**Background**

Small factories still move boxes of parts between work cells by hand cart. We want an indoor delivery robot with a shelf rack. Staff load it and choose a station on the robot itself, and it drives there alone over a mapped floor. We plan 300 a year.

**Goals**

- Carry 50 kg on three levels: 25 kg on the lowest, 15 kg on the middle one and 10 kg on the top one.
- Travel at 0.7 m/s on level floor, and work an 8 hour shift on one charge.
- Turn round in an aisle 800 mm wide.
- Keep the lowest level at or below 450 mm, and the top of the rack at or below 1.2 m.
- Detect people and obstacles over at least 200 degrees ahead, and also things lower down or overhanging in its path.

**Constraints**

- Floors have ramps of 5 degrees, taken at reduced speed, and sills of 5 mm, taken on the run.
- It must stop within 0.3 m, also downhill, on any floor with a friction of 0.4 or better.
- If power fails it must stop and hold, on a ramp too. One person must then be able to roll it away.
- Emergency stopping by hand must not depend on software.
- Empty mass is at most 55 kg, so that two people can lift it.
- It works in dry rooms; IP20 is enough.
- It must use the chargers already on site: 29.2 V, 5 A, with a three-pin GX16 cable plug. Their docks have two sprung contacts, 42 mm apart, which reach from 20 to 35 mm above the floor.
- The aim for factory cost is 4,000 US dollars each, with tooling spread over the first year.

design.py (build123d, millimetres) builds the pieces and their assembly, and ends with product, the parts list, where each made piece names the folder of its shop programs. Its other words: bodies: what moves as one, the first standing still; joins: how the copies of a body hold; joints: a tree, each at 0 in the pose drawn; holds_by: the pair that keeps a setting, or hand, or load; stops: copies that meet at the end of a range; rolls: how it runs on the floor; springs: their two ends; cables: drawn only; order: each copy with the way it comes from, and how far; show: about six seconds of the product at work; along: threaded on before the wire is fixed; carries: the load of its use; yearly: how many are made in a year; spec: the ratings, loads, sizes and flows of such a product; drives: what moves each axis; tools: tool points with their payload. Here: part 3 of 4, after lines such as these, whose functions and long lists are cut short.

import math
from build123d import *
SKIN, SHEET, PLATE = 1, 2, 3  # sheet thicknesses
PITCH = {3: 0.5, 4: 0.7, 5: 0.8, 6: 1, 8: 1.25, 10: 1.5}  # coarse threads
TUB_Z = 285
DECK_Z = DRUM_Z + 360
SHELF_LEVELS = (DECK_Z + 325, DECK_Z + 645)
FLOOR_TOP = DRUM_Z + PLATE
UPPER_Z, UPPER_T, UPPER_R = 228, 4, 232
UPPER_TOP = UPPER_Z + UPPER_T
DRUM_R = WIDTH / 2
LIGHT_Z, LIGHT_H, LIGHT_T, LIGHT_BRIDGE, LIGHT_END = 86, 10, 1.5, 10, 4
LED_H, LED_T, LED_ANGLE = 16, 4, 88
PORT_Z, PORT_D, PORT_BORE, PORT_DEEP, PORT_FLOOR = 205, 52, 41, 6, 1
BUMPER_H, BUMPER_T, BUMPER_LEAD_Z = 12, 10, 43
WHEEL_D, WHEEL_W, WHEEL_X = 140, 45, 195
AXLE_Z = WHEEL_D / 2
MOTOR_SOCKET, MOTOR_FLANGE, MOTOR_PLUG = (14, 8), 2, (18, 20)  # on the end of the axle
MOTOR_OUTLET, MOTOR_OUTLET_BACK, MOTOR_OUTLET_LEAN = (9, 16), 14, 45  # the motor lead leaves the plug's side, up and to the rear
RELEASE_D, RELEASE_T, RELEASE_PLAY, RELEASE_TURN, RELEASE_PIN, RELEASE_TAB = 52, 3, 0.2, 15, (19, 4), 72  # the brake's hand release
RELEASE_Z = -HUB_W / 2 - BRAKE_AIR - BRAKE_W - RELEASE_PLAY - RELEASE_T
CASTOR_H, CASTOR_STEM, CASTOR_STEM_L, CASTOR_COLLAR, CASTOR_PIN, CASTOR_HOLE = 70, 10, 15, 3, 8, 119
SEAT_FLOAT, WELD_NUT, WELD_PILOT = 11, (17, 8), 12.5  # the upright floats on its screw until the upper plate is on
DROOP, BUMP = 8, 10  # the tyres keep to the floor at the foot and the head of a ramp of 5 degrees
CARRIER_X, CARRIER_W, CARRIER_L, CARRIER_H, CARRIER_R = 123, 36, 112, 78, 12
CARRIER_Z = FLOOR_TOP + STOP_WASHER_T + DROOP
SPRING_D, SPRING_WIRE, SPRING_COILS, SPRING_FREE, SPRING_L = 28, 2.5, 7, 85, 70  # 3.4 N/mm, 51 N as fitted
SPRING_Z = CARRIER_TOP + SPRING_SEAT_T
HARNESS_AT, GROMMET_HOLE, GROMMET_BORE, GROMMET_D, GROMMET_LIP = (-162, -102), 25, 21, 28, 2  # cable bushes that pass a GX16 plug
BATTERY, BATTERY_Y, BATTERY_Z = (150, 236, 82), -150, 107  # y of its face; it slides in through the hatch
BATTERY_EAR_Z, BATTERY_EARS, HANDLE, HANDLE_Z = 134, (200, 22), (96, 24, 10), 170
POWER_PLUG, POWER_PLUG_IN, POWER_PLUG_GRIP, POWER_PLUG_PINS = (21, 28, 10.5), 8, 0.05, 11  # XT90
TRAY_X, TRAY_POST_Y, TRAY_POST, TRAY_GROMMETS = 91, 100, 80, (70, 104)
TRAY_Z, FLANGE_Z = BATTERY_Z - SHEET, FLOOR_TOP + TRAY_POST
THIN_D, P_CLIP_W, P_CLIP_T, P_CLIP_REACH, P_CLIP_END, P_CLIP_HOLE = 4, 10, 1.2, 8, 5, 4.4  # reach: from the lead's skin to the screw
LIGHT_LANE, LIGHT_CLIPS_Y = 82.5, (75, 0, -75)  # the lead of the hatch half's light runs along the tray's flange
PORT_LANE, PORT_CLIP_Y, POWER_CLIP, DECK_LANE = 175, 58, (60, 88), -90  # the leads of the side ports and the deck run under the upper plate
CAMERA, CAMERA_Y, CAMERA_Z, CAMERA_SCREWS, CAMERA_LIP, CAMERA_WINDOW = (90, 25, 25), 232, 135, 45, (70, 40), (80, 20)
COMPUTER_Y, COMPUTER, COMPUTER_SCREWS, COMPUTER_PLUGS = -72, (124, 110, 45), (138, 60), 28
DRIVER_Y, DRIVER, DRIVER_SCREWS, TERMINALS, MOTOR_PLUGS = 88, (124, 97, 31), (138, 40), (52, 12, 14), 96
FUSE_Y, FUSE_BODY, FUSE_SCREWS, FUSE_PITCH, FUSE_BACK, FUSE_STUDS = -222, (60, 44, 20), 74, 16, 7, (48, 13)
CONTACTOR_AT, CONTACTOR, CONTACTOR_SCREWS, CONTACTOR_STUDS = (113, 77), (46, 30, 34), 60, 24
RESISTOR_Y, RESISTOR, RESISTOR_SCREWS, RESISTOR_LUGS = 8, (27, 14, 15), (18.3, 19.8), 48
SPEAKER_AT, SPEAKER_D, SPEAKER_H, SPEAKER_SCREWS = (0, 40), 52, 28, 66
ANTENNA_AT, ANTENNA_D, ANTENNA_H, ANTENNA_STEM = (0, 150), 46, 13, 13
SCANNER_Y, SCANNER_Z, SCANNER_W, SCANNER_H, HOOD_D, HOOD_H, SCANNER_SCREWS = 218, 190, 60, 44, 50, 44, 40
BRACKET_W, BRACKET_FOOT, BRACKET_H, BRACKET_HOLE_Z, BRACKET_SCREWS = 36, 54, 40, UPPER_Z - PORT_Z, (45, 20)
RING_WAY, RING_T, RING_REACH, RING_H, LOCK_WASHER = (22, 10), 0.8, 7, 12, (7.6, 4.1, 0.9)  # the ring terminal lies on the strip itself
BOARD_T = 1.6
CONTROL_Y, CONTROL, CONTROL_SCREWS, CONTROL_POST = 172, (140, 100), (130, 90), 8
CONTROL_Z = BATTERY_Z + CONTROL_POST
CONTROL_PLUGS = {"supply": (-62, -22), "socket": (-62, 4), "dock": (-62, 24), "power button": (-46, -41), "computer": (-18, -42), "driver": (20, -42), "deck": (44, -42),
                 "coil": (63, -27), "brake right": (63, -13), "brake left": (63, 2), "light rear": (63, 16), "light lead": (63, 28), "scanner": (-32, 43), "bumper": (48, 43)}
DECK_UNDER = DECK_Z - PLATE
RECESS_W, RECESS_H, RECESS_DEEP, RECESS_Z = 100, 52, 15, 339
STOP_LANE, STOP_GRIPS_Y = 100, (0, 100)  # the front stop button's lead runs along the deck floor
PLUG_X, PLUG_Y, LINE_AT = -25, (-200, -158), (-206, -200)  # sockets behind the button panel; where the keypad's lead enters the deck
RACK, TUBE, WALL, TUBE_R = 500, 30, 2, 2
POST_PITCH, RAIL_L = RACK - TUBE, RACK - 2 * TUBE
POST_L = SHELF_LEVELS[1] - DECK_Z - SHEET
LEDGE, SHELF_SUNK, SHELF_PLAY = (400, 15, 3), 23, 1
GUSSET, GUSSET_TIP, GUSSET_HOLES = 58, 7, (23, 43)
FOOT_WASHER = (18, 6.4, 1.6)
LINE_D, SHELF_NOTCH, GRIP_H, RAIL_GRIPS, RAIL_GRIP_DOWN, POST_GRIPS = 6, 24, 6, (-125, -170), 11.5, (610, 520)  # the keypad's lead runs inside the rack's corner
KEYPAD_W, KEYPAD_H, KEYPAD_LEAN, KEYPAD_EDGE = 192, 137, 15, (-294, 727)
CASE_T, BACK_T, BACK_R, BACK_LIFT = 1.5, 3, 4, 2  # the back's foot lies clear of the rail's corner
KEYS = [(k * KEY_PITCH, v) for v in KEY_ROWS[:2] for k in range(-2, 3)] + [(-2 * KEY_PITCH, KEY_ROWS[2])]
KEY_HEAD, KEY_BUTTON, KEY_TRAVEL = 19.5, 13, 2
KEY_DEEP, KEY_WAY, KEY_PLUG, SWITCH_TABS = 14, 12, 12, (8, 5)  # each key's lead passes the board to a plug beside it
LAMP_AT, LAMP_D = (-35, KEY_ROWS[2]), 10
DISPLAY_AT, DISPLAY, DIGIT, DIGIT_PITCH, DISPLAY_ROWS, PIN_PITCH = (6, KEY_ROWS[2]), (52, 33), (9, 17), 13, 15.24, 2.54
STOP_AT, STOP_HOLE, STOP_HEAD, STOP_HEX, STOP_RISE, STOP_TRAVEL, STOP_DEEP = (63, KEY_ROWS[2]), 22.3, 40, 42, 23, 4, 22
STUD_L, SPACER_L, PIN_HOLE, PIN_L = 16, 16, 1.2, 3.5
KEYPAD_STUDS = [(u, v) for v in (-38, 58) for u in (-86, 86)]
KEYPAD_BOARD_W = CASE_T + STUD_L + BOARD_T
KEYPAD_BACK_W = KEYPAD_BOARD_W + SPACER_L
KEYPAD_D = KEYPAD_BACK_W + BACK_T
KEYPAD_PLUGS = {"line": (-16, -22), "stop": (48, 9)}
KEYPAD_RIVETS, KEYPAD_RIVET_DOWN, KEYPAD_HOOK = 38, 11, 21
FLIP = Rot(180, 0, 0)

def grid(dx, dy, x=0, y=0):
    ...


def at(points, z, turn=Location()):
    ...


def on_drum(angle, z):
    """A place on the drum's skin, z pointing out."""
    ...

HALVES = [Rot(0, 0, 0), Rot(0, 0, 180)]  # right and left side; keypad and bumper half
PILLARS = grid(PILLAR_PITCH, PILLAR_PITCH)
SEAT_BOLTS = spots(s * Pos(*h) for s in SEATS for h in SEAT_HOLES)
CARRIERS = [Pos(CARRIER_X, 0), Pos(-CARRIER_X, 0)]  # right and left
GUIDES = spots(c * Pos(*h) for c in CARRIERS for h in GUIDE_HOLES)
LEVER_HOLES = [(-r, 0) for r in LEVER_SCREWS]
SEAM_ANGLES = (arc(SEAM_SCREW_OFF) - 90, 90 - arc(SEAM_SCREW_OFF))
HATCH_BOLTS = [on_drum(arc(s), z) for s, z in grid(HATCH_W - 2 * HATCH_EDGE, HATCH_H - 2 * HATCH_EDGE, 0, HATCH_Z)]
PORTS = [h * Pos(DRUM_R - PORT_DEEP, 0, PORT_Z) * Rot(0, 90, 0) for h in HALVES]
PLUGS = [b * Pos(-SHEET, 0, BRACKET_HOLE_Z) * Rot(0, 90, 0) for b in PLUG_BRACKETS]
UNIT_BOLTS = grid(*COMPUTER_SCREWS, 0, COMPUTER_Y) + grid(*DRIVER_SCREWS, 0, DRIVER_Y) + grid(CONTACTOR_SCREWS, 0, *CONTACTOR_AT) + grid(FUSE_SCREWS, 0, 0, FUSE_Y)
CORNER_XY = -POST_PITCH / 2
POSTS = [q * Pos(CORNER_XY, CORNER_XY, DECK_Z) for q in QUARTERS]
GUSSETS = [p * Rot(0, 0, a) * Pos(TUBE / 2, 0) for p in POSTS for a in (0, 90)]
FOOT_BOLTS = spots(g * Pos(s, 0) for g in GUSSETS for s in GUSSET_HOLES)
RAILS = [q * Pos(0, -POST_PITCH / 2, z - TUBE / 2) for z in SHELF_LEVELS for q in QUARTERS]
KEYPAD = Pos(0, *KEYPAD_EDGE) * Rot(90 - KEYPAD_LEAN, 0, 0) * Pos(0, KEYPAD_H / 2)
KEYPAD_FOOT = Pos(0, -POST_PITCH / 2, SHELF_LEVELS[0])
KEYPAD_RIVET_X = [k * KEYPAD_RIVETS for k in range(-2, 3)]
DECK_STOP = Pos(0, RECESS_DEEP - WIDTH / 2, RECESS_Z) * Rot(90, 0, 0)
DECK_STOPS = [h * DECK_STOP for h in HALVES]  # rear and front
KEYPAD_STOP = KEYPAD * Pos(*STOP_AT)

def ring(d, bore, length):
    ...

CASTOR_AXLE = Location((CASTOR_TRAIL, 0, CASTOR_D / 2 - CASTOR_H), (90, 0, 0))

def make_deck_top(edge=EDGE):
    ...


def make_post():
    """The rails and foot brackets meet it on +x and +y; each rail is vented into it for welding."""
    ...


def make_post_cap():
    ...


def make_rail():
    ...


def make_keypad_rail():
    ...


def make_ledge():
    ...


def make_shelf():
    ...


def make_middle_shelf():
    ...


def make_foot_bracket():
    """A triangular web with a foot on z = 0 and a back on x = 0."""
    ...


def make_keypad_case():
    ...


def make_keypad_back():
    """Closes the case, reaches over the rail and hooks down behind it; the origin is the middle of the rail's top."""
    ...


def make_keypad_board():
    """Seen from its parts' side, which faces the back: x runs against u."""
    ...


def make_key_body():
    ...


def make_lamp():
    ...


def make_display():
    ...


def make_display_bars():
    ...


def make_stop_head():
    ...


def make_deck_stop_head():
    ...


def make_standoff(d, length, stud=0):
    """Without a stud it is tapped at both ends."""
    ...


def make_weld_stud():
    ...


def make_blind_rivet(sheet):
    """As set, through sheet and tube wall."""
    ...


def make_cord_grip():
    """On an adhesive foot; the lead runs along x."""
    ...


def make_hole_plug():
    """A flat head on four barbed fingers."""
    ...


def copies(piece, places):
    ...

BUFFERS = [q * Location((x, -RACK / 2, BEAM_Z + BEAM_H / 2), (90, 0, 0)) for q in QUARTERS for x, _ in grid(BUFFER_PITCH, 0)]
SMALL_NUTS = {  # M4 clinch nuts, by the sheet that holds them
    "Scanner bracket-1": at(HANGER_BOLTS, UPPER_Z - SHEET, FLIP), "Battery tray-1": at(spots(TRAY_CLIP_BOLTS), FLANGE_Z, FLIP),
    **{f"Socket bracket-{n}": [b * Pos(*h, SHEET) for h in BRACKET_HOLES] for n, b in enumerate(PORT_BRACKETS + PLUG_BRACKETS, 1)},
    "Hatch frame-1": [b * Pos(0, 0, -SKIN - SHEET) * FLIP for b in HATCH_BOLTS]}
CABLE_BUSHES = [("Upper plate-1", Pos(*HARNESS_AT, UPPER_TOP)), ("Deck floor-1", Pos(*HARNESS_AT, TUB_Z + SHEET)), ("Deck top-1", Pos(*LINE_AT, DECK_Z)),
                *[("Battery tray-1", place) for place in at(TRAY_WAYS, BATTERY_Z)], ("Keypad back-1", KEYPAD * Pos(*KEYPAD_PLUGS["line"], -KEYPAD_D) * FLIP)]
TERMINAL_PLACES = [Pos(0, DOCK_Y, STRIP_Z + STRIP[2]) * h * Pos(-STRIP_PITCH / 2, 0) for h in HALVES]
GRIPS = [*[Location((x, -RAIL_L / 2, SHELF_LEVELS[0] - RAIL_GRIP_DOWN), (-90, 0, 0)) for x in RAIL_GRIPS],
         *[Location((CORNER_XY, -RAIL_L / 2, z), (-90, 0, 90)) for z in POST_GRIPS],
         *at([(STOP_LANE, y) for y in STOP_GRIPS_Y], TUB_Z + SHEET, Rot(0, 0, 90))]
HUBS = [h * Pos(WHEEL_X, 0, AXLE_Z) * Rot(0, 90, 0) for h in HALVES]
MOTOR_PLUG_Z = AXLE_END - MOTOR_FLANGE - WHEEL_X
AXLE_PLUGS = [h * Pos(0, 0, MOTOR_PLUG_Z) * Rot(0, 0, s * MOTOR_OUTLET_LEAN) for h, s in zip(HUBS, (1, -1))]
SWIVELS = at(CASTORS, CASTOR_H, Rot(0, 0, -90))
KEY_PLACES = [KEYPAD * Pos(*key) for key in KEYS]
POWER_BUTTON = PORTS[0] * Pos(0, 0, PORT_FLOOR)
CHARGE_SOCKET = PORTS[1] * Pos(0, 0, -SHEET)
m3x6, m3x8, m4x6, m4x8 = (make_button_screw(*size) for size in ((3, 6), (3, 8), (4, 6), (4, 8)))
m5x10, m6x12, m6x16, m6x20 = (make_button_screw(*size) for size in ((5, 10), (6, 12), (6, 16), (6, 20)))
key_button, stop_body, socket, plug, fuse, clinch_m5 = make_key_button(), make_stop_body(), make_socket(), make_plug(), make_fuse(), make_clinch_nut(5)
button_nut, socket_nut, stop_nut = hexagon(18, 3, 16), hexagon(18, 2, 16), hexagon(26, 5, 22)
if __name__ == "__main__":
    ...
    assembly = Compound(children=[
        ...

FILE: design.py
        *copies(stop_body, DECK_STOPS),  # Deck stop body
        *copies(make_deck_stop_head(), DECK_STOPS),  # Deck stop button
        *copies(stop_nut, [s * Pos(0, 0, -SHEET) * FLIP for s in DECK_STOPS]),  # Deck stop nut
        Pos(0, 0, DECK_UNDER) * make_deck_top(),  # Deck top-1
        *copies(make_hole_plug(), at(PILLARS, DECK_Z)),  # Deck plug
        *copies(make_post(), POSTS),  # Post
        *copies(make_post_cap(), [Pos(0, 0, POST_L) * p for p in POSTS]),  # Post cap
        RAILS[0] * make_keypad_rail(),  # Keypad rail-1
        *copies(make_rail(), RAILS[1:]),  # Rail
        *copies(make_ledge(), [r * Pos(0, (TUBE + LEDGE[1]) / 2, TUBE / 2 - SHELF_SUNK - SHEET) for r in RAILS]),  # Ledge
        Pos(0, 0, SHELF_LEVELS[0] - SHELF_SUNK - SHEET) * make_middle_shelf(),  # Middle shelf-1
        Pos(0, 0, SHELF_LEVELS[1] - SHELF_SUNK - SHEET) * make_shelf(),  # Shelf-1
        *copies(make_cord_grip(), GRIPS),  # Cord grip
        *copies(make_foot_bracket(), GUSSETS),  # Foot bracket
        *copies(make_blind_rivet(SHEET), [g * Location((SHEET, 0, z), (0, 90, 0)) for g in GUSSETS for z in GUSSET_HOLES]),  # Bracket rivet
        *copies(ring(*FOOT_WASHER), at(FOOT_BOLTS, DECK_Z + SHEET)),  # Foot washer
        *copies(m6x20, at(FOOT_BOLTS, DECK_Z + SHEET + FOOT_WASHER[2])),  # Foot screw, thread lock
        KEYPAD_FOOT * make_keypad_back(),  # Keypad back-1
        *copies(make_blind_rivet(BACK_T), [KEYPAD_FOOT * Location((x, TUBE / 2 + BACK_T, -KEYPAD_RIVET_DOWN), (-90, 0, 0)) for x in KEYPAD_RIVET_X]),  # Keypad rivet
        KEYPAD * make_keypad_case(),  # Keypad case-1
        *copies(make_weld_stud(), [KEYPAD * p for p in at(KEYPAD_STUDS, -CASE_T)]),  # Weld stud
        *copies(make_key_body(), KEY_PLACES),  # Key body
        *copies(key_button, KEY_PLACES),  # Key button
        *copies(button_nut, [k * Pos(0, 0, -CASE_T) * FLIP for k in KEY_PLACES]),  # Key nut
        KEYPAD_STOP * stop_body,  # Keypad stop body-1
        KEYPAD_STOP * make_stop_head(),  # Keypad stop button-1
        KEYPAD_STOP * Pos(0, 0, -CASE_T) * FLIP * stop_nut,  # Keypad stop nut-1
        KEYPAD * Pos(0, 0, -CASE_T - STUD_L) * Rot(0, 180, 0) * make_keypad_board(),  # Keypad board-1
        KEYPAD * Pos(*LAMP_AT) * make_lamp(),  # Fault lamp-1
        KEYPAD * Pos(*DISPLAY_AT) * make_display(),  # Display-1
        KEYPAD * Pos(*DISPLAY_AT) * make_display_bars(),  # Display bars-1
        *copies(make_standoff(3, SPACER_L, 6), [KEYPAD * p for p in at(KEYPAD_STUDS, -KEYPAD_BOARD_W, FLIP)]),  # Keypad standoff
        *copies(m3x8, [KEYPAD * p for p in at(KEYPAD_STUDS, -KEYPAD_D, FLIP)]),  # Keypad screw
    ])


# ---------------------------------------------------------------- product
def named(piece, *numbers):
    return [f"{piece}-{n}" for n in numbers]


def every(piece, count):
    return named(piece, *range(1, count + 1))


def made(piece, material, finish, **more):
    return {piece: {"folder": piece.lower().replace(" ", "_"), "material": material, "finish": finish, **more}}


def bought(piece, name, material, finish, grams, *threads, **more):
    return {piece: {"bought": name, "material": material, "finish": finish, "grams": grams, **({"threads": list(threads)} if threads else {}), **more}}


def thread(male, d, z0, z1, pitch=None, x=0, y=0):
    return {"male": male, "d": d, "pitch": pitch or PITCH[d], "from": [x, y, z0], "to": [x, y, z1]}


def standoff(piece, d, length, stud, grams):
    name = f"male-female hexagon standoff M{d} x {length} + {stud}, brass" if stud else f"female-female hexagon standoff M{d} x {length}, brass"
    return bought(piece, name, "brass", "brass", grams, thread(bool(stud), d, 0, -stud or 2 * d), thread(False, d, length, length - 2 * d))


def nuts_in(*sheets):
    owners = [sheet for sheet, places in SMALL_NUTS.items() for _ in places]
    return [f"Clinch nut-{n}" for n, sheet in enumerate(owners, 1) if sheet in sheets]


def point(place, x=0, y=0, z=0):
    return [round(c, 3) for c in (place * Pos(x, y, z)).position]


def way(place, sign=1):
    return [round(sign * c, 5) for c in place.z_axis.direction]


def put(pieces, direction=None, travel=None, **more):
    return {"put": pieces if isinstance(pieces, list) else [pieces], **({"from": list(direction), "travel": travel} if direction else {}), **more}


def lead(d, colour, *corners, start="frame", bend=3.3):
    """A cable along straight runs between corners, each corner bent at a radius of so many diameters."""
    path = [Vector(*c) for c in corners]
    runs = [(b - a).normalized() for a, b in zip(path, path[1:])]
    through = [(path[0], runs[0])]
    for corner, a, b in zip(path[1:], runs, runs[1:]):
        reach = bend * d * math.tan(math.radians(a.get_angle(b)) / 2)
        through += [(corner - a * reach, a), (corner + b * reach, b)]
    through.append((path[-1], runs[-1]))
    return {"d": d, "finish": f"{colour} rubber",
            "through": [["frame" if k > 1 else start, [round(c, 2) for c in p], [round(c, 4) for c in t]] for k, (p, t) in enumerate(through)]}


def from_plug(name, z, dy=0):
    """Up from a plug of the control board."""
    x, y = CONTROL_PLUGS[name]
    return (x, y + dy + CONTROL_Y, CONTROL_Z + BOARD_T), (x, y + dy + CONTROL_Y, z)


STEEL, DEEP_STEEL, SHEET_ALU, BAR_ALU, TUBE_ALU = "mild steel S235", "steel DC01", "aluminium 5052-H32", "aluminium 6061-T6", "aluminium 6063-T6"
WHITE, DARK, SILVER, SLATE, GREY, ZINC = "#e2e8f4 paint", "#2b3035 paint", "#a9acab paint", "#71889d paint", "#a6adb7 paint", "zinc steel"
HUB = "brushless hub servo motor 5.5 inch, 24 V 150 W, 5 N m, with Hall sensors, 4096-count encoder and spring-applied brake 4 to 5 N m, 24 V 11 W, with latching hand release and its switch, IP54"
SERVO = "dual hub servo motor driver 24 V, 2 x 15 A, RS-485, with wired stop and forward limit inputs"
CASTOR = "twin-wheel swivel castor 60 mm, soft treads, stem M10 x 15, 50 kg"
SCANNER = "laser scanner 270 degrees, 25 m, 12 V 4 W, Ethernet"
KEY = "panel push button 16 mm, momentary, short body, flush, LED ring, with lead and PH plug"
POWER = "vandal-proof push button 16 mm, latching, flush, 5 A, ring lit at 24 V"
STOP = "emergency stop button 22 mm, short body, 40 mm head, twist release, 2 NC, 3 A"
HEX_STOP = "emergency stop button 22 mm, short body, hexagonal head, twist release, 2 NC, 3 A"
GX3, GX8 = "GX16-3 panel socket with nut, 125 V 7 A", "GX16-8 panel socket with nut, 125 V 5 A"
GX8_PLUG = "GX aviation plug GX16-8, 8 contacts, 7 mm cable, 200 V, 5 A"
DIGITS = "LED display, 3 digits of 7 segments, common cathode, with black filter and riser"
RIVET = "blind rivet 4.8 x 10, dome, aluminium, grip 4 to 6"
SCREWS = {"ISO7380 M3x6": ("Board screw", "Speaker screw", "Resistor screw", "Insulator screw", "Strip screw, thread lock", "Camera screw", "Panel screw"), "ISO7380 M3x8": ("Keypad screw",),
          "ISO7380 M4x6": ("Unit screw, thread lock", "Seam screw", "Hatch screw", "Plug bracket screw", "Strip terminal screw", "Lever screw, thread lock", "Lid clip screw"),
          "ISO7380 M4x8": ("Tray clip screw", "Scanner screw", "Bracket screw"), "ISO7380 M5x10": ("Battery screw", "Lug screw"),
          "ISO7380 M6x12": ("Guide screw, thread lock", "Standoff screw, thread lock"), "ISO7380 M6x16": ("Seat screw",), "ISO7380 M6x20": ("Foot screw, thread lock",),
          "ISO4762 M6x25": ("Cap screw, thread lock",), "ISO4762 M8x160": ("Tie bolt",),
          "ISO7089 M8": ("Tie washer",), "ISO7040 M6": ("Seat nut",), "ISO4035 M10x0.75": ("Antenna nut",),
          "CLINCH M3": ("Panel nut",), "CLINCH M4": ("Clinch nut",), "CLINCH M5": ("Tray nut", "Lug nut"), "STANDOFF M3x10": ("Board standoff",)}
SCREW_FINISHES = {"Foot screw, thread lock": ZINC, "Seam screw": ZINC, "Keypad screw": ZINC, "Strip terminal screw": ZINC, "Panel screw": WHITE}
SIDES = ((1, "right"), (2, "left"))
ABOVE, BELOW, REAR, AHEAD, RIGHT, LEFT = (0, 0, 1), (0, 0, -1), (0, -1, 0), (0, 1, 0), (1, 0, 0), (-1, 0, 0)
KEYPAD_OUT, KEYPAD_IN = way(KEYPAD), way(KEYPAD, -1)
RACK_RAILS = ["Keypad rail-1", *every("Rail", 7)]
BUTTONS = [(f"key {n}", f"Key button-{n}", place, KEY_TRAVEL) for n, place in enumerate(KEY_PLACES, 1)] + [
    ("power button", "Power button-1", POWER_BUTTON, KEY_TRAVEL), ("keypad stop", "Keypad stop button-1", KEYPAD_STOP, STOP_TRAVEL), ("deck stop", "Deck stop button-1", DECK_STOP, STOP_TRAVEL),
    ("front stop", "Deck stop button-2", DECK_STOPS[1], STOP_TRAVEL)]


def hub_axle(n):
    return [f"Hub motor {part}-{n}" for part in ("stator", "winding", "encoder", "brake")] + named("Hub motor bearing", 2 * n - 1, 2 * n)


def hub_wheel(n):
    return [f"Hub motor {part}-{n}" for part in ("rotor", "magnets", "brake disc")] + [f"Tyre-{n}"]


def hub_release(n):
    return [f"Hub motor release-{n}", f"Release lever-{n}", *of_side("Lever screw, thread lock", n)]


def of_side(piece, n, count=2):
    """The copies of the right (1) or the left (2) side."""
    return named(piece, *range(count * (n - 1) + 1, count * n + 1))


def castor(n):
    return [f"Castor stem-{n}", f"Castor hood-{n}", *named("Castor wheel", 2 * n - 1, 2 * n)]


# Cable ways
UNDER_Z, LANE_Z = TRAY_Z - 10, FLOOR_TOP + DRIVER[2] + 11  # under the tray: over the computer, and over the driver
BRAKE_LANE_Z, RESISTOR_Z = LANE_Z + 7, FLOOR_TOP + RESISTOR[2] / 2
LOOP_X, LOOP_Y, LOOP_TOP, LOOP_FOOT, LOOP_BEND = 72, -88, 100, 46, 4  # each motor lead's slack loop, beside the computer
LIGHT_LANE_Z, THIN_Z, THICK_Z = FLANGE_Z + SHEET + P_CLIP_T + THIN_D / 2, UPPER_Z - P_CLIP_T - THIN_D / 2, UPPER_Z - P_CLIP_T - LINE_D / 2  # in the clips
OUTLET_Y, OUTLET_Z = FUSE_Y + FUSE_BODY[1] / 2, FLOOR_TOP + 12

STUD_Z = FLOOR_TOP + CONTACTOR[2] + 4
LIVE_STUD, SWITCHED_STUD = ((CONTACTOR_AT[0] + s * CONTACTOR_STUDS / 2, CONTACTOR_AT[1]) for s in (1, -1))
DRIVER_FACE, DRIVER_Z = DRIVER_Y - DRIVER[1] / 2, FLOOR_TOP + DRIVER[2] / 2
COMPUTER_FACE, COMPUTER_Z = COMPUTER_Y + COMPUTER[1] / 2 + 3, FLOOR_TOP + COMPUTER_PLUGS
SCANNER_PLUG = (SCANNER_Y - SCANNER_W / 2 - 10, SCANNER_Z + 15)
PLUG_Z, RAIL_Y, RAIL_Z = TUB_Z + SHEET + BRACKET_HOLE_Z, GRIP_H - RAIL_L / 2, SHELF_LEVELS[0] - RAIL_GRIP_DOWN
NOTCH_X = (SHELF_NOTCH - RAIL_L) / 2
BEHIND_KEYPAD = point(KEYPAD, *KEYPAD_PLUGS["line"], -2 * KEYPAD_D)


def from_fuses(x, reach=18):
    """Out of the fuse holder and up under the tray."""
    return (x, OUTLET_Y, OUTLET_Z), (x, OUTLET_Y + reach, OUTLET_Z), (x, OUTLET_Y + reach, UNDER_Z)


def through_tray(x, dy, z, low=LANE_Z):
    return (x, TRAY_GROMMETS[1] + dy, z), (x, TRAY_GROMMETS[1] + dy, low)


def to_driver(x, z):
    y = DRIVER_FACE - TERMINALS[1] / 2
    return (x, y, z), (x, y, DRIVER_Z + TERMINALS[2] / 2)


def to_computer(x, z=LANE_Z):
    return (x, DRIVER_FACE, z), (x, COMPUTER_FACE + 18, COMPUTER_Z), (x, COMPUTER_FACE, COMPUTER_Z)


def to_light(angle):
    """Down inside the drum and on to a LED strip."""
    return [point(on_drum(angle, z), z=-SKIN - LED_T - inset) for z, inset in ((LIGHT_Z + 4, 22), (LIGHT_Z, 0))]


def from_motor(s, dz):
    return s * (WHEEL_X + MOTOR_PLUG_Z - MOTOR_PLUG[1]), 0, AXLE_Z + dz


def motor_loop(s, plug):
    """Out of the side of the motor's plug, round a loop that takes up the wheel's travel, and over the floor plate to the driver."""
    rise = (LOOP_TOP - AXLE_Z) / math.cos(math.radians(MOTOR_OUTLET_LEAN))
    outlet, top = (point(plug, -r, 0, -MOTOR_OUTLET_BACK) for r in (MOTOR_OUTLET[1], rise))
    return (outlet, top, (top[0], LOOP_Y, LOOP_TOP), *[(s * LOOP_X, y, LOOP_FOOT) for y in (LOOP_Y, -4)],
            *[(s * MOTOR_PLUGS / 2, DRIVER_FACE - dy, DRIVER_Z) for dy in (21, 8)])


def from_brake(s, x, z):
    """Out of the motor's plug, along under the tray and up through it."""
    return from_motor(s, 4.5), (s * 66, 0, AXLE_Z + 4.5), (s * 58, 30, BRAKE_LANE_Z), *through_tray(x, -6.5, z, BRAKE_LANE_Z)[::-1]


def to_keypad_board(start, plug):
    """Out of the back of a switch, and round into a plug of the keypad board."""
    turn = 1.5 - KEYPAD_BACK_W
    return point(KEYPAD, *start), point(KEYPAD, *start[:2], turn), point(KEYPAD, *plug, turn), point(KEYPAD, *plug, -KEYPAD_BOARD_W)


product = {
    "name": "Indoor delivery robot with shelf rack",
    "yearly": 300,
    "pieces": {
        **made("Floor plate", STEEL, DARK), **made("Seam strap", STEEL, DARK), **made("Castor seat", STEEL, ZINC), **made("Upright", BAR_ALU, "aluminium"),
        **made("Upper plate", SHEET_ALU, DARK), **made("Wheel carrier", BAR_ALU, "aluminium"), **made("Axle cap", BAR_ALU, "aluminium"),
        **made("Guide post", "hardened shaft steel", "steel"), **made("Bush spacer", TUBE_ALU, "aluminium"), **made("Spring seat", "acetal (POM)", "black plastic"),
        **made("Wheel spring", "spring steel", ZINC), **made("Stop washer", "rubber NBR", "black rubber"), **made("Release lever", STEEL, DARK),
        **made("Battery tray", SHEET_ALU, "aluminium"), **made("Scanner bracket", DEEP_STEEL, ZINC), **made("Socket bracket", DEEP_STEEL, ZINC),
        **made("Dock insulator", "acetal (POM)", "black plastic"), **made("Dock strip", "brass C260", "nickel"),
        **made("Control board", "FR4", "green"), **made("Keypad board", "FR4", "green"),
        **made("Hatch wall", DEEP_STEEL, WHITE), **made("Bumper wall", DEEP_STEEL, WHITE), **made("Top ring", DEEP_STEEL, WHITE), **made("Scanner ring", DEEP_STEEL, WHITE),
        **made("Drum lug", STEEL, WHITE), **made("Hatch frame", DEEP_STEEL, WHITE), **made("Hatch", DEEP_STEEL, WHITE),
        **made("Light band", "PC", "#12dfe6 plastic"), **made("Port cup", BAR_ALU, WHITE, inside="black paint"),
        **made("Pillar", BAR_ALU, "black"), **made("Deck post", BAR_ALU, "aluminium"),
        **made("Deck floor", SHEET_ALU, WHITE), **made("Skirt", SHEET_ALU, WHITE), **made("Panel strap", SHEET_ALU, WHITE),
        **made("Button panel", SHEET_ALU, WHITE), **made("Button well", SHEET_ALU, WHITE),
        **made("Cross beam", TUBE_ALU, "aluminium"), **made("Side beam", TUBE_ALU, "aluminium"), **made("Pillar beam", TUBE_ALU, "aluminium"), **made("Deck top", SHEET_ALU, SLATE),
        **made("Post", TUBE_ALU, SILVER), **made("Post cap", SHEET_ALU, SILVER), **made("Rail", TUBE_ALU, SILVER), **made("Keypad rail", TUBE_ALU, SILVER),
        **made("Ledge", TUBE_ALU, SILVER), **made("Shelf", SHEET_ALU, SLATE), **made("Middle shelf", SHEET_ALU, SLATE), **made("Foot bracket", DEEP_STEEL, SILVER),
        **made("Keypad case", DEEP_STEEL, GREY), **made("Keypad back", SHEET_ALU, GREY),
        **bought("Hub motor stator", HUB, "steel", "steel", 930, thread(True, MOTOR_SOCKET[0], MOTOR_PLUG_Z, MOTOR_PLUG_Z - MOTOR_SOCKET[1], 1)),
        **bought("Hub motor winding", HUB, "copper", "copper", 330), **bought("Hub motor encoder", HUB, "FR4", "green", 15),
        **bought("Hub motor bearing", HUB, "steel", "steel", 18), **bought("Hub motor rotor", HUB, "aluminium", "aluminium", 480),
        **bought("Hub motor magnets", HUB, "steel", "nickel", 220), **bought("Tyre", HUB, "rubber", "black rubber", 270),
        **bought("Hub motor brake", HUB, "steel", "blackened steel", 600), **bought("Hub motor brake disc", HUB, "steel", "steel", 60),
        **bought("Hub motor release", HUB, "steel", "blackened steel", 65, *[thread(False, 4, RELEASE_Z, RELEASE_Z + RELEASE_T, None, x, y) for x, y in LEVER_HOLES]),
        **bought("Motor plug", "hybrid motor plug M14 x 1, keyed, with a side outlet that sets in steps of 45 degrees, 3 contacts of 15 A and 11 of 1.5 A, IP54", "pa6", "black plastic", 8, thread(False, MOTOR_SOCKET[0], 0, -MOTOR_SOCKET[1] - 1, 1)),
        **bought("Castor stem", CASTOR, ZINC, ZINC, 25, thread(True, CASTOR_STEM, 0, CASTOR_STEM_L)),
        **bought("Castor hood", CASTOR, "pa6", "black plastic", 40), **bought("Castor wheel", CASTOR, "pa6", "black plastic", 28),
        **bought("Castor nut", "hexagon weld nut DIN 929 M10", STEEL, ZINC, 11, thread(False, CASTOR_STEM, 0, WELD_NUT[1])),
        **bought("Upright screw, thread lock", "flanged button head screw M8 x 16, ISO 7380-2", ZINC, ZINC, 11, thread(True, 8, 0, -16)),
        **bought("Ball bush", "linear ball bush 12 x 21 x 30, standard, 410 N", "bearing steel", "ground steel", 32),
        **bought("Circlip", "shaft circlip DIN 471 12 x 1, groove 11.5 x 1.1", "spring steel", "blackened steel", 0.5, flexible=True),
        **bought("Battery", "LiFePO4 battery pack 25.6 V 22 Ah, with protection board, thermistor, handle and XT90 socket", "ABS", "dark grey plastic", 4800),
        **bought("Battery plug", "XT90 plug, keyed, spark-free, 40 A", "pa6", "yellow plastic", 8),
        **bought("Motor driver", SERVO, "aluminium", "black paint", 415), **bought("Driver terminals", SERVO, "pa6", "green plastic", 15),
        **bought("Computer", "fanless industrial computer 9 to 36 V, 15 W, with inertial sensor, Wi-Fi, RS-485, USB and RJ45", "aluminium", "dark grey paint", 700),
        **bought("Depth camera", "stereo depth camera 87 x 58 degrees, 0.2 to 3 m, USB 2 W", "aluminium", "black paint", 75,
                 *[{"male": False, "d": 3, "pitch": PITCH[3], "from": [x, 0, 0], "to": [x, 6, 0]} for x, _ in grid(CAMERA_SCREWS, 0)]),
        **bought("Contactor", "DC contactor 50 A, coil 24 V 3 W", "pa6", "grey plastic", 130),
        **bought("Precharge resistor", "aluminium-clad wirewound resistor 47 ohm 25 W", "aluminium", "gold", 14),
        **bought("Fuse holder", "blade fuse holder, 3 ways with minus bar, 32 V, 30 A a way", "pa6", "black plastic", 70), **bought("Main fuse", "blade fuse 30 A", "pa6", "green plastic", 1.5),
        **bought("Charge fuse", "blade fuse 7.5 A", "pa6", "brown plastic", 1.5), **bought("Logic fuse", "blade fuse 4 A", "pa6", "pink plastic", 1.5),
        **bought("Ring terminal", "ring terminal 1.5 mm2, M4, bent at a right angle", "copper, tinned", "tin", 1),
        **bought("Terminal washer", "spring lock washer M4, DIN 127 B, 4.1 x 7.6 x 0.9", ZINC, ZINC, 0.2),
        **bought("Speaker", "loudspeaker 52 mm, 8 ohm, 5 W", ZINC, "black paint", 100),
        **bought("Antenna", "Wi-Fi puck antenna 46 mm, M10 stud", "ABS", "black plastic", 35, thread(True, 10, 0, -ANTENNA_STEM, 0.75)),
        **bought("Laser scanner", SCANNER, "aluminium", "black paint", 220, *[thread(False, 4, 0, 8, None, x, y) for x, y in grid(SCANNER_SCREWS, SCANNER_SCREWS)]),
        **bought("Scanner window", SCANNER, "PC", "black plastic", 30),
        **bought("LED strip", "LED strip in PVC sleeve 16 x 4, 24 V 4 W", "PVC", "white plastic", 60),
        **bought("Bumper", "switching safety edge 12 x 10, 8k2 end resistor, self-adhesive", "rubber", "black rubber", 90),
        **bought("Charge socket", GX3, "zinc alloy, nickel plated", "nickel", 12, thread(True, 16, 0, 11.5, 1)), **bought("Charge socket nut", GX3, "brass", "nickel", 1.4, thread(False, 16, 0, 2, 1)),
        **bought("Deck socket", GX8, "zinc alloy, nickel plated", "nickel", 12, thread(True, 16, 0, 11.5, 1)), **bought("Deck socket nut", GX8, "brass", "nickel", 1.4, thread(False, 16, 0, 2, 1)),
        **bought("Keypad plug", GX8_PLUG, "zinc alloy, nickel plated", "nickel", 23, thread(False, 16, 3.5, 10.7, 1)),
        **bought("Base plug", GX8_PLUG, "zinc alloy, nickel plated", "nickel", 23, thread(False, 16, 3.5, 10.7, 1)),
        **bought("Power switch", POWER, "stainless steel 304", "stainless steel", 14, thread(True, 16, 0, -12, 1)), **bought("Power button", POWER, "stainless steel 304", "stainless steel", 2.3),
        **bought("Power switch nut", POWER, "brass", "nickel", 2.4, thread(False, 16, 0, 3, 1)),
        **bought("Key body", KEY, "stainless steel 304", "white paint", 11, thread(True, 16, 0, -12, 1)), **bought("Key button", KEY, "PC", "white plastic", 0.5),
        **bought("Key nut", KEY, "brass", "nickel", 2.4, thread(False, 16, 0, 3, 1)),
        **bought("Keypad stop body", STOP, "pa6", "black plastic", 16, thread(True, 22, 0, -12, 1.5)), **bought("Keypad stop button", STOP, "pa6", "#c80a0a plastic", 12),
        **bought("Keypad stop nut", STOP, "pa6", "grey plastic", 2, thread(False, 22, 0, 5, 1.5)),
        **bought("Deck stop body", HEX_STOP, "pa6", "black plastic", 16, thread(True, 22, 0, -12, 1.5)), **bought("Deck stop button", HEX_STOP, "pa6", "#c80a0a plastic", 12),
        **bought("Deck stop nut", HEX_STOP, "pa6", "grey plastic", 2, thread(False, 22, 0, 5, 1.5)),
        **bought("Fault lamp", "LED 10 mm, red, 20 mA, on a spacer", "PC", "#d80a0a plastic", 1.5),
        **bought("Display", DIGITS, "PC", "black plastic", 14), **bought("Display bars", DIGITS, "PC", "#c4c8d4 plastic", 0.3),
        **bought("Weld stud", f"tapped weld stud 6 x {STUD_L}, M3, steel", STEEL, GREY, 3, thread(False, 3, -STUD_L, 8 - STUD_L)),
        **bought("Rivet nut", "blind rivet nut M6, countersunk head, sheet 1.7-4, steel", ZINC, ZINC, 4.3, thread(False, 6, -7.5, -14)),
        **bought("Bracket rivet", RIVET, "aluminium", "aluminium", 1.2, set=True), **bought("Keypad rivet", RIVET, "aluminium", "aluminium", 1.2, set=True),
        **bought("Foot washer", "large or penny washer ISO7093 M6, 18 x 1.6, zinc steel", STEEL, ZINC, 2.8),
        **bought("Skirt buffer", "self-adhesive rubber buffer 19 x 19 x 13", "rubber", "black rubber", 3.8),
        **bought("Cord grip", "self-adhesive cord grip for 6 mm cable, nylon", "pa6", "white plastic", 1.5),
        **bought("Lead clip", "nylon P-clip 4 mm, 10 wide, M4, black", "pa6", "black plastic", 0.55), **bought("Cable clip", "nylon P-clip 6 mm, 10 wide, M4, black", "pa6", "black plastic", 0.65),
        **bought("Cable bush", "push-in cable bush, nylon, for a 25 mm hole, bore 21", "pa6", "black plastic", 1.6),
        **bought("Deck plug", "hole plug 16 mm, flat head 20, panel 0.8 to 3.2", "pa66", "#71889d plastic", 1),
        **standoff("Keypad standoff", 3, SPACER_L, 6, 3.3), **standoff("Tray standoff", 6, TRAY_POST, 0, 53),
        **{piece: {"bought": size, **({"finish": SCREW_FINISHES[piece]} if piece in SCREW_FINISHES else {})} for size, pieces in SCREWS.items() for piece in pieces},
    },
    "bodies": {
        "frame": ["Floor plate-1"],
        **{f"{side} carrier": [f"Wheel carrier-{n}", *of_side("Ball bush", n, 4), *of_side("Bush spacer", n), *of_side("Spring seat", n),
                               f"Axle cap-{n}", *of_side("Cap screw, thread lock", n, 4), *hub_axle(n), f"Motor plug-{n}"] for n, side in SIDES},
        **{f"{side} release": hub_release(n) for n, side in SIDES},
        **{f"{side} wheel": hub_wheel(n) for n, side in SIDES},
        **{f"castor {n}": [f"Castor hood-{n}"] for n in range(1, 5)},
        **{f"castor wheel {n}": [f"Castor wheel-{n}"] for n in range(1, 9)},
        **{name: [copy] for name, copy, _, _ in BUTTONS},
    },
    "joins": [
        *[[strap, "Floor plate-1", "weld"] for strap in every("Seam strap", 2)],
        *[[f"Castor nut-{n}", f"Castor seat-{n}", "weld"] for n in range(1, 5)],  # projection welded before plating
        *[[f"Stop washer-{k + 1}", f"Guide post-{k % 4 + 1}", "press"] for k in range(8)],
        *[[f"{name} fuse-1", "Fuse holder-1", "press"] for name in ("Main", "Charge", "Logic")], ["Battery plug-1", "Battery-1", "press"],  # held by their spring contacts
        *[[f"Cable bush-{n}", sheet, "press"] for n, (sheet, _) in enumerate(CABLE_BUSHES, 1)],  # held by ribs
        *[[plug, "Deck top-1", "snap"] for plug in every("Deck plug", 4)],
        *[[f"Cord grip-{n}", "Keypad rail-1" if n < 3 else "Post-1", "glue"] for n in range(1, 5)],
        *[[grip, "Deck floor-1", "glue"] for grip in named("Cord grip", 5, 6)],
        *[[f"Skirt buffer-{k + 1}", f"{('Cross', 'Side')[k // 2 % 2]} beam-{k // 4 + 1}", "glue"] for k in range(8)],
        # Nuts and standoffs are clinched: the sheet flows into a groove of the shank
        *[[nut, sheet, "press"] for sheet in SMALL_NUTS for nut in nuts_in(sheet)], *[[f"Lug nut-{n}", f"Drum lug-{n}", "press"] for n in range(1, 9)],
        *[[part, "Battery tray-1", "press"] for part in every("Tray nut", 2) + every("Board standoff", 4)],
        *[[nut, f"Panel strap-{n}", "press"] for n, _ in SIDES for nut in of_side("Panel nut", n)],
        # The drum's halves are TIG welded and dressed before they are coated.
        ["Top ring-1", "Hatch wall-1", "weld"], ["Scanner ring-1", "Bumper wall-1", "weld"], ["Hatch frame-1", "Hatch wall-1", "weld"],
        *[[f"Drum lug-{n + 1}", "Hatch wall-1" if n < 4 else "Bumper wall-1", "weld"] for n in range(8)],
        # The strips are bonded behind the slots with clear polyurethane, lit face out, and the bands onto them.
        ["LED strip-1", "Hatch wall-1", "glue"], ["LED strip-2", "Bumper wall-1", "glue"], ["Bumper-1", "Bumper wall-1", "glue"],
        *[[f"Light band-{n + 1}", f"LED strip-{n // 2 + 1}", "glue"] for n in range(4)],
        # Deck, subframe and rack are TIG welded in jigs.
        ["Skirt-1", "Deck floor-1", "weld"], ["Button well-1", "Button panel-1", "weld"], ["Button well-2", "Skirt-1", "weld"], *[[strap, "Skirt-1", "weld"] for strap in every("Panel strap", 2)],
        *[[a, b, "weld"] for a in every("Side beam", 2) + every("Pillar beam", 2) for b in every("Cross beam", 2)],
        # Setting bulges the shank of a rivet nut behind the tube's wall
        *[[f"Rivet nut-{k + 1}", f"Cross beam-{1 + (y > 0)}" if abs(y) > abs(x) else f"Side beam-{1 + (x < 0)}", "crimp"] for k, (x, y) in enumerate(FOOT_BOLTS)],
        *[[rail, f"Post-{(k + end) % 4 + 1}", "weld"] for k, rail in enumerate(RACK_RAILS) for end in (0, 1)],
        *[[f"Post cap-{n}", f"Post-{n}", "weld"] for n in range(1, 5)],
        *[[f"Ledge-{k + 1}", rail, "weld"] for k, rail in enumerate(RACK_RAILS)],
        *[["Middle shelf-1" if k < 4 else "Shelf-1", f"Ledge-{k + 1}", "glue"] for k in range(8)],  # by thin double-sided tape
        *[[stud, "Keypad case-1", "weld"] for stud in every("Weld stud", 4)],  # stud welded
        *[[part, "Keypad board-1", "solder"] for part in ("Fault lamp-1", "Display-1")],
        ["Display bars-1", "Display-1", "glue"],  # potted by the display's maker
    ],
    "joints": [
        # A level floor keeps the carriers at 0; they rise and fall where its slope changes, or a wheel crosses an edge.
        *[{"name": f"{side} carrier", "type": "slide", "on": "frame", "moves": f"{side} carrier", "at": point(CARRIERS[n - 1], z=CARRIER_Z + CARRIER_H / 2), "axis": [0, 0, 1],
           "range": [-DROOP, BUMP]} for n, side in SIDES],
        *[{"name": f"{side} wheel", "type": "hinge", "on": f"{side} carrier", "moves": f"{side} wheel", "at": point(HUBS[n - 1]), "axis": [-1, 0, 0]} for n, side in SIDES],
        # A hand reaches into the scanner gap beside each side port and throws the lever; the brake stays off until it is thrown back.
        *[{"name": f"{side} release", "type": "hinge", "on": f"{side} carrier", "moves": f"{side} release", "at": point(HUBS[n - 1], z=RELEASE_Z), "axis": way(HUBS[n - 1]),
           "range": [0, RELEASE_TURN], "holds_by": [f"Hub motor release-{n}", f"Hub motor brake-{n}"]} for n, side in SIDES],
        *[{"name": f"castor {n}", "type": "hinge", "on": "frame", "moves": f"castor {n}", "at": point(place), "axis": [0, 0, 1]} for n, place in enumerate(SWIVELS, 1)],
        *[{"name": f"castor wheel {k + 1}", "type": "hinge", "on": f"castor {k // 2 + 1}", "moves": f"castor wheel {k + 1}", "at": point(SWIVELS[k // 2] * CASTOR_AXLE), "axis": [-1, 0, 0]} for k in range(8)],
        *[{"name": name, "type": "slide", "on": "frame", "moves": name, "at": point(place), "axis": way(place, -1), "range": [0, travel]} for name, _, place, travel in BUTTONS],
    ],
    "stops": [stop for n, side in SIDES for stop in (
        {"joint": f"{side} carrier", "at": -DROOP, "between": [f"Wheel carrier-{n}", f"Stop washer-{2 * n}"]},
        {"joint": f"{side} carrier", "at": BUMP, "between": [f"Spring seat-{2 * n}", f"Stop washer-{2 * n + 4}"]},
        *[{"joint": f"{side} release", "at": angle, "between": [f"Hub motor release-{n}", f"Hub motor brake-{n}"]} for angle in (0, RELEASE_TURN)])],
    # With the wheels' own weight the springs press each tyre down with 140 N, whatever the load; the castors bear the rest.
    "springs": [{"copy": f"Wheel spring-{k + 1}", "from": [f"{SIDES[k // 2][1]} carrier", [x, y, SPRING_Z]], "to": ["frame", [x, y, SPRING_Z + SPRING_L]]} for k, (x, y) in enumerate(GUIDES)],
    # 0.7 m/s is 573 degrees a second; it gathers speed at 0.3 m/s2, and takes its rated slope of 5 degrees at 0.4 m/s up and 0.3 m/s down.
    # Without power the two brakes close in 40 ms and hold at least 114 N; the loaded robot needs 82 N on that slope.
    "drives": [{"joint": f"{side} wheel", "by": [f"Hub motor stator-{n}", f"Hub motor rotor-{n}"], "rated": 5, "peak": 12, "speed": 573, "brake": True} for n, side in SIDES],
    "rolls": {"along": [0, 1, 0], "wheels": [[f"{side} wheel", f"Tyre-{n}"] for n, side in SIDES] + [[f"castor wheel {n}", f"Castor wheel-{n}"] for n in range(1, 9)]},
    "tools": [{"on": "Deck top-1", "at": [0, 0, DECK_Z], "payload_kg": 50}],
    "carries": [{"on": ["Deck top-1"], "newtons": 250}, {"on": ["Middle shelf-1"], "newtons": 150}, {"on": ["Shelf-1"], "newtons": 100}],
    # Rails: the battery's 25.6 V comes through one plug to three blade fuses behind the hatch.
    # Drives, 30 A: contactor, dual driver, 2 x 15 A peak. One plug on each hub motor's axle takes a lead with phases and encoder, and one with brake and release switch.
    # Only 4 mm2 wire lies on this rail: the thin lead to the board starts behind the 47 ohm resistor, so that a short there draws 0.62 A and 18 of its 25 W.
    # Logic, 4 A, through the power button: computer with camera and speaker 0.9 A, LED strips 0.17 A each behind a self-resetting fuse of 0.35 A, coil 0.13 A,
    # brakes 0.95 A to lift and 0.25 A to hold, and the 12 V 2 A converter, which gives the scanner 0.35 A and the 5 V 1 A converter of both boards 0.2 A.
    # Stops: two loops, each through a contact of all three buttons. One feeds the contactor's coil and precharge, the other the brakes and the driver's stop input;
    # either loop applies the brakes, with no software, and their coils are quenched at 37 V.
    # A thrown release lever, and the link in the charger's plug, live or dead, open the driver's stop input by wire.
    # The bumper, pressed or broken, opens its forward limit input by wire, so that the robot can only back off.
    # The board starts only if both loops agree and the contactor's switched stud is dead; it then precharges for 0.5 s at most, and switches the precharge off.
    # Charging, 7.5 A: socket and dock strips, 29.2 V 5 A, each behind a blocking diode of the control board, so that they are dead until a charger feeds them.
    # RS-485 joins computer, control board, driver and keypad. The scanner talks Ethernet, the camera USB; antenna and speaker hang on the computer.
    "cables": [
        *[lead(4.5, colour, (s * POWER_PLUG_PINS / 2, BATTERY_Y + POWER_PLUG_IN - POWER_PLUG[1], BATTERY_EAR_Z), (s * POWER_PLUG_PINS / 2, OUTLET_Y, BATTERY_EAR_Z),
               *[(s * FUSE_STUDS[0] / 2, FUSE_Y + FUSE_STUDS[1], z) for z in (UNDER_Z, FLOOR_TOP + FUSE_BODY[2] + 3)]) for s, colour in ((1, "red"), (-1, "black"))],
        lead(4.5, "red", *from_fuses(FUSE_PITCH), (FUSE_PITCH, -40, UNDER_Z), (60, 30, UNDER_Z), (96, 62, UNDER_Z), (*LIVE_STUD, UNDER_Z), (*LIVE_STUD, STUD_Z)),
        lead(4.5, "red", (*SWITCHED_STUD, STUD_Z), (*SWITCHED_STUD, UNDER_Z), *to_driver(18, UNDER_Z)),
        lead(4.5, "black", *from_fuses(4), *to_driver(4, UNDER_Z)),
        lead(6.5, "grey", *from_fuses(-FUSE_PITCH, 24), (-52, -120, UNDER_Z), (-52, 0, UNDER_Z), (-46, 60, LANE_Z), *through_tray(-40, -2, 157)[::-1], *from_plug("supply", 157)[::-1]),
        lead(4.5, "red", (RESISTOR_LUGS / 2 - 1, RESISTOR_Y, RESISTOR_Z), (18, RESISTOR_Y + 9, DRIVER_Z), (18, DRIVER_FACE - TERMINALS[1], DRIVER_Z)),
        lead(2, "red", (1 - RESISTOR_LUGS / 2, RESISTOR_Y, RESISTOR_Z), (-14, RESISTOR_Y, 64), (-14, RESISTOR_Y, BRAKE_LANE_Z), (-14, 109, BRAKE_LANE_Z),
             *through_tray(-29, 5, 130, BRAKE_LANE_Z)[::-1], (-15, 118, 130), (63, 118, 130), *from_plug("coil", 130, -3.5)[::-1]),
        *[lead(7, "black", *motor_loop(s, plug), start=f"{side} carrier", bend=LOOP_BEND) for s, plug, (_, side) in zip((1, -1), AXLE_PLUGS, SIDES)],
        lead(4, "black", *from_brake(1, 36, 156), (66, 94, 156), *from_plug("brake right", 156)[::-1], start="right carrier"),
        lead(4, "black", *from_brake(-1, -33, 138), (0, 97.5, 138), (5, 150, 138), *from_plug("brake left", 138)[::-1], start="left carrier"),
        lead(4, "grey", *from_plug("coil", 142), *[(CONTACTOR_AT[0] - 7, CONTACTOR_AT[1] + 11, z) for z in (142, FLOOR_TOP + CONTACTOR[2])]),
        lead(THIN_D, "grey", *from_plug("power button", THIN_Z), (0, POWER_CLIP[1], THIN_Z), (PORT_LANE, POWER_CLIP[1], THIN_Z), (PORT_LANE, 40, THIN_Z), (PORT_LANE, 0, PORT_Z), point(POWER_BUTTON, z=-30)),
        lead(4, "grey", *from_plug("computer", 145), *through_tray(-30, 0, 145), *to_computer(-26)),
        lead(4, "grey", *from_plug("driver", 145), *through_tray(31, -2, 145), *to_driver(-12, LANE_Z)),
        lead(4, "grey", *from_plug("scanner", 150), (-12, 158, 150), (-12, 158, SCANNER_PLUG[1]), (-12, *SCANNER_PLUG)),
        lead(5, "blue", (12, *SCANNER_PLUG), (12, 160, SCANNER_PLUG[1]), *through_tray(41, -2, 170), *to_computer(39)),
        lead(4, "black", (40, CAMERA_Y, CAMERA_Z), (40, 215, CAMERA_Z), (36, 195, 150), *through_tray(36, 6, 150, 76), *to_computer(31, 76)),
        lead(3, "black", (*ANTENNA_AT, UPPER_TOP - ANTENNA_STEM), (*ANTENNA_AT, 185), *through_tray(-34, 6, 165, 75), *to_computer(-34, 75)),
        lead(3, "black", (*SPEAKER_AT, UPPER_Z - SPEAKER_H), (-4, SPEAKER_AT[1] + 12, 194), (-62, 100, 194), (-62, 109.5, 128), *through_tray(-39.5, 5.5, 128, 73), *to_computer(-40, 73)),
        # The light leads keep 60 and more from the tyres: one is clipped along the tray, the other is short and goes straight ahead.
        lead(THIN_D, "white", *from_plug("light rear", 146), (LIGHT_LANE, 162, 146), *[(LIGHT_LANE, y, LIGHT_LANE_Z) for y in (132, -112)], *[(107.5, y, LIGHT_LANE_Z) for y in (-137, -165)], *to_light(33)),
        lead(THIN_D, "white", *from_plug("light lead", 138), (100, 200, 138), *to_light(149)),
        lead(3, "black", *from_plug("bumper", 140), (60, 240, 140), (60, 240, 100), (0, 251, 75), (0, 251, BUMPER_LEAD_Z), (0, DRUM_R + 2, BUMPER_LEAD_Z)),
        lead(LINE_D, "black", point(CHARGE_SOCKET, z=-10), (-PORT_LANE, 0, PORT_Z), (-PORT_LANE, 40, THICK_Z), (-PORT_LANE, 90, THICK_Z), (-104, 100, 200), (-104, 176, 162), *from_plug("socket", 162)[::-1]),
        *[lead(3, colour, point(place, RING_REACH, 0, RING_H), point(place, RING_REACH, 0, 50 + 4 * s), (-62 + 4 * s, 238, 90 + 4 * s), (-62 + 4 * s, 238, 148 - 3 * s), *from_plug("dock", 148 - 3 * s, 2 * s)[::-1])
          for place, s, colour in zip(TERMINAL_PLACES, (1, -1), ("black", "red"))],
        lead(LINE_D, "grey", *from_plug("deck", 205), (DECK_LANE, 85, 205), (DECK_LANE, 45, THICK_Z), (DECK_LANE, -50, THICK_Z), (DECK_LANE, HARNESS_AT[1], 202), (*HARNESS_AT, 202),
             (*HARNESS_AT, PLUG_Z + 4), (HARNESS_AT[0], PLUG_Y[1], PLUG_Z), point(PLUGS[1], z=40)),
        lead(4, "grey", *[point(p, 2.5, 0, z) for p, z in ((PLUGS[1], -10), (PLUGS[1], -40), (PLUGS[0], -40), (PLUGS[0], -10))]),
        *[lead(3, "red", point(p, -3, 0, -10), (42 + 6 * s, y, PLUG_Z + 3), (42 + 6 * s, 4 * s - 104, RECESS_Z), (-4 * s, 4 * s - 104, RECESS_Z), point(DECK_STOP, -4 * s, 0, -STOP_DEEP - 2))
          for p, y, s in zip(PLUGS, PLUG_Y, (1, -1))],  # with slack to draw the button panel out
        # Four cores take both loops on to the front stop button, with the same slack.
        lead(LINE_D, "red", point(DECK_STOP, 0, -7, -STOP_DEEP - 2), (0, -40, RECESS_Z - 7), *[(STOP_LANE, y, TUB_Z + SHEET + GRIP_H) for y in (-40, 150)],
             (0, 170, RECESS_Z - 7), point(DECK_STOPS[1], 0, -7, -STOP_DEEP - 2)),
        lead(LINE_D, "grey", point(PLUGS[0], z=40), (*LINE_AT, PLUG_Z), (*LINE_AT, DECK_Z + 30), (CORNER_XY, RAIL_Y, POST_GRIPS[1] - 25), (CORNER_XY, RAIL_Y, POST_GRIPS[0] + 25),
             (NOTCH_X, RAIL_Y, RAIL_Z - 32), (NOTCH_X, RAIL_Y, RAIL_Z), (RAIL_GRIPS[0] + 10, RAIL_Y, RAIL_Z), (-KEYPAD_W / 2 - 4, BEHIND_KEYPAD[1], RAIL_Z), (*BEHIND_KEYPAD[:2], RAIL_Z), BEHIND_KEYPAD,
             point(KEYPAD, *KEYPAD_PLUGS["line"], -KEYPAD_BOARD_W)),
        *[lead(1.4, "red", *to_keypad_board((STOP_AT[0] + u, STOP_AT[1] + v, -STOP_DEEP - 2), (KEYPAD_PLUGS["stop"][0] + 2.5 * k, KEYPAD_PLUGS["stop"][1])))
          for k, (u, v) in zip((-0.5, 1.5, -1.5, 0.5), grid(*SWITCH_TABS))],
        *[lead(1.2, "grey", *to_keypad_board((u, v, -KEY_DEEP), (u + KEY_PLUG, v))) for u, v in KEYS],  # flat leads of four cores
    ],
    "order": [
        put("Floor plate-1"), put(every("Seam strap", 2), ABOVE, 30),
        *[step for n in range(1, 5) for step in ({"group": f"seat {n}", "steps": [put(f"Castor seat-{n}"), put(f"Castor nut-{n}", ABOVE, 20)]}, put(f"@seat {n}", ABOVE, 40))],
        put(every("Seat screw", len(SEAT_BOLTS)), BELOW, 30), put(every("Seat nut", len(SEAT_BOLTS)), ABOVE, 20),
        {"group": "dock", "steps": [put("Dock insulator-1"), put(every("Dock strip", 2), BELOW, 10), put(every("Strip screw, thread lock", 4), ABOVE, 20),
                                    put(every("Ring terminal", 2), ABOVE, 20), put(every("Terminal washer", 2), ABOVE, 20), put(every("Strip terminal screw", 2), ABOVE, 20)]},
        put("@dock", BELOW, 30), put(every("Insulator screw", 2), BELOW, 20),
        # The posts are tightened with their carrier on them, so that they stand at its pitch.
        put(every("Guide post", 4), ABOVE, 20), put(every("Guide screw, thread lock", 4), BELOW, 30), put(every("Stop washer", 4), ABOVE, 200),
        *[step for n, side in SIDES for step in (
            {"group": f"{side} slide", "steps": [put(f"Wheel carrier-{n}"), put(of_side("Ball bush", n, 4)[::2], ABOVE, 80), put(of_side("Bush spacer", n), ABOVE, 50),
                                                 put(of_side("Ball bush", n, 4)[1::2], ABOVE, 40)]},
            put(f"@{side} slide", ABOVE, 190))],
        *[put(pieces, ABOVE, 110) for pieces in (every("Spring seat", 4), named("Stop washer", 5, 6, 7, 8), every("Wheel spring", 4), named("Spring seat", 5, 6, 7, 8), every("Circlip", 4))],
        put(["Precharge resistor-1", "Computer-1", "Contactor-1", "Fuse holder-1"], ABOVE, 200), put(["Motor driver-1", "Driver terminals-1"], ABOVE, 200),
        put(every("Resistor screw", 2) + every("Unit screw, thread lock", len(UNIT_BOLTS)), ABOVE, 200),
        put(every("Tray standoff", 4), ABOVE, 20), put(every("Standoff screw, thread lock", 4), BELOW, 30),
        {"group": "tray", "steps": [put("Battery tray-1"), put(every("Tray nut", 2), AHEAD, 10), put(every("Board standoff", 4) + nuts_in("Battery tray-1"), BELOW, 20), put(named("Cable bush", 4, 5), ABOVE, 20),
                                    put("Depth camera-1", AHEAD, 10), put(every("Camera screw", 2), REAR, 10), put("Control board-1", ABOVE, 50), put(every("Board screw", 4), ABOVE, 50),
                                    put(every("Lead clip", 3), ABOVE, 20), put(every("Tray clip screw", 3), ABOVE, 20)]},
        put("@tray", ABOVE, 140), put(named("Standoff screw, thread lock", 5, 6, 7, 8), ABOVE, 40), put(every("Upright", 4), ABOVE, 20),
        {"group": "scanner", "steps": [put("Scanner bracket-1"), put(nuts_in("Scanner bracket-1"), BELOW, 50),
                                       put(["Laser scanner-1", "Scanner window-1"], ABOVE, 50), put(every("Scanner screw", 4), BELOW, 20)]},
        {"group": "power port", "steps": [put("Socket bracket-1"), put(nuts_in("Socket bracket-1"), BELOW, 50),
                                          put("Port cup-1", way(PORTS[0]), 10), put(["Power switch-1", "Power button-1"], way(PORTS[0]), 55),
                                          put("Power switch nut-1", way(PORTS[0], -1), 50)]},
        {"group": "charge port", "steps": [put("Socket bracket-2"), put(nuts_in("Socket bracket-2"), BELOW, 50),
                                           put("Charge socket-1", way(PORTS[1], -1), 60), put("Port cup-2", way(PORTS[1]), 20), put("Charge socket nut-1", way(PORTS[1]), 25)]},

        {"group": "lid", "steps": [put("Upper plate-1"), put("@scanner", BELOW, 60), put("@power port", BELOW, 20), put("@charge port", BELOW, 20), put(every("Bracket screw", 8), ABOVE, 20),
                                   put("Antenna-1", ABOVE, 20), put("Antenna nut-1", BELOW, 20), put("Cable bush-1", ABOVE, 20),
                                   put(["Speaker-1", *named("Lead clip", 4, 5), *every("Cable clip", 2)], BELOW, 20), put(every("Speaker screw", 2) + every("Lid clip screw", 4), BELOW, 40)]},
        # The guide posts place the lid, and the lid the uprights, which are then tightened; the castors are screwed in from below, with thread lock.
        put("@lid", ABOVE, 70), put(named("Guide screw, thread lock", 5, 6, 7, 8), ABOVE, 20), put(every("Upright screw, thread lock", 4), BELOW, 60), *[put(castor(n), BELOW, 100) for n in range(1, 5)],
        # Each motor goes in from below, and is changed so in the finished robot: one plug and four screws.
        *[step for n, side in SIDES for step in (
            {"group": f"{side} motor", "steps": [put(hub_axle(n) + hub_wheel(n) + hub_release(n)[:1]), put(f"Release lever-{n}", way(HUBS[n - 1], -1), 60),
                                                 put(of_side("Lever screw, thread lock", n), way(HUBS[n - 1], -1), 60)]},
            put(f"@{side} motor", BELOW, 240), put(f"Axle cap-{n}", BELOW, 80), put(of_side("Cap screw, thread lock", n, 4), BELOW, 80),
            put(f"Motor plug-{n}", path=[way(HUBS[n - 1], -MOTOR_SOCKET[1] - 1), [0, 0, -60]]))],
        {"group": "hatch half", "steps": [put("Hatch wall-1"), put("Hatch frame-1", AHEAD, 40), put(every("Drum lug", 4), ABOVE, 20), put("Top ring-1", ABOVE, 20),
                                          *[put(nut, way(b, -1), 20) for nut, b in zip(nuts_in("Hatch frame-1"), HATCH_BOLTS)], put(every("Lug nut", 4), BELOW, 200), put("LED strip-1", AHEAD, 280),
                                          *[put(f"Light band-{n}", way(on_drum(45 * s, 0)), 90) for n, s in ((1, -1), (2, 1))]]},
        {"group": "bumper half", "steps": [put("Bumper wall-1"), put(named("Drum lug", 5, 6, 7, 8), ABOVE, 20), put("Scanner ring-1", ABOVE, 20),
                                           put(named("Lug nut", 5, 6, 7, 8), BELOW, 200), put("LED strip-2", REAR, 280),
                                           *[put(f"Light band-{n}", way(on_drum(180 + 45 * s, 0)), 90) for n, s in ((3, -1), (4, 1))], put("Bumper-1", AHEAD, 280)]},
        put("@hatch half", REAR, 280), put("@bumper half", AHEAD, 280), put(every("Lug screw", 8), ABOVE, 20),
        *[put(f"Seam screw-{n}", way(h * on_drum(a, 0)), 20) for n, (h, a) in enumerate(((h, a) for h in HALVES for a in SEAM_ANGLES), 1)],
        put(every("Pillar", 4), ABOVE, 20),
        *[{"group": f"socket {n}", "steps": [put(f"Socket bracket-{n + 2}"), put(nuts_in(f"Socket bracket-{n + 2}"), ABOVE, 50), put(f"Deck socket-{n}", RIGHT, 70), put(f"Deck socket nut-{n}", LEFT, 20)]}
          for n in (1, 2)],
        {"group": "tub", "steps": [put("Deck floor-1"), put("Skirt-1", ABOVE, 10), put("Button well-2", REAR, 30), put(every("Panel strap", 2), ABOVE, 110), put(every("Panel nut", 4), AHEAD, 10), put("Cable bush-2", ABOVE, 20),
                                   put("@socket 1", ABOVE, 110), put("@socket 2", ABOVE, 110), put(every("Plug bracket screw", 4), BELOW, 20),
                                   put(["Deck stop body-2", "Deck stop button-2"], AHEAD, 60), put("Deck stop nut-2", REAR, 30), put(named("Cord grip", 5, 6), ABOVE, 110)]},
        put("@tub", ABOVE, 30), put("Base plug-1", LEFT, 14), put(every("Deck post", 4), ABOVE, 110),
        {"group": "subframe", "steps": [put("Cross beam-1"), put(every("Side beam", 2) + every("Pillar beam", 2), ABOVE, 30), put("Cross beam-2", AHEAD, 30), put(every("Rivet nut", 16), ABOVE, 20),
                                        *[put(f"Skirt buffer-{n}", way(b), 10) for n, b in enumerate(BUFFERS, 1)]]},
        put("@subframe", ABOVE, 30), put(every("Tie washer", 4), ABOVE, 30), put(every("Tie bolt", 4), ABOVE, 190), put("Deck top-1", ABOVE, 20),
        put(every("Deck plug", 4) + ["Cable bush-3"], ABOVE, 20),
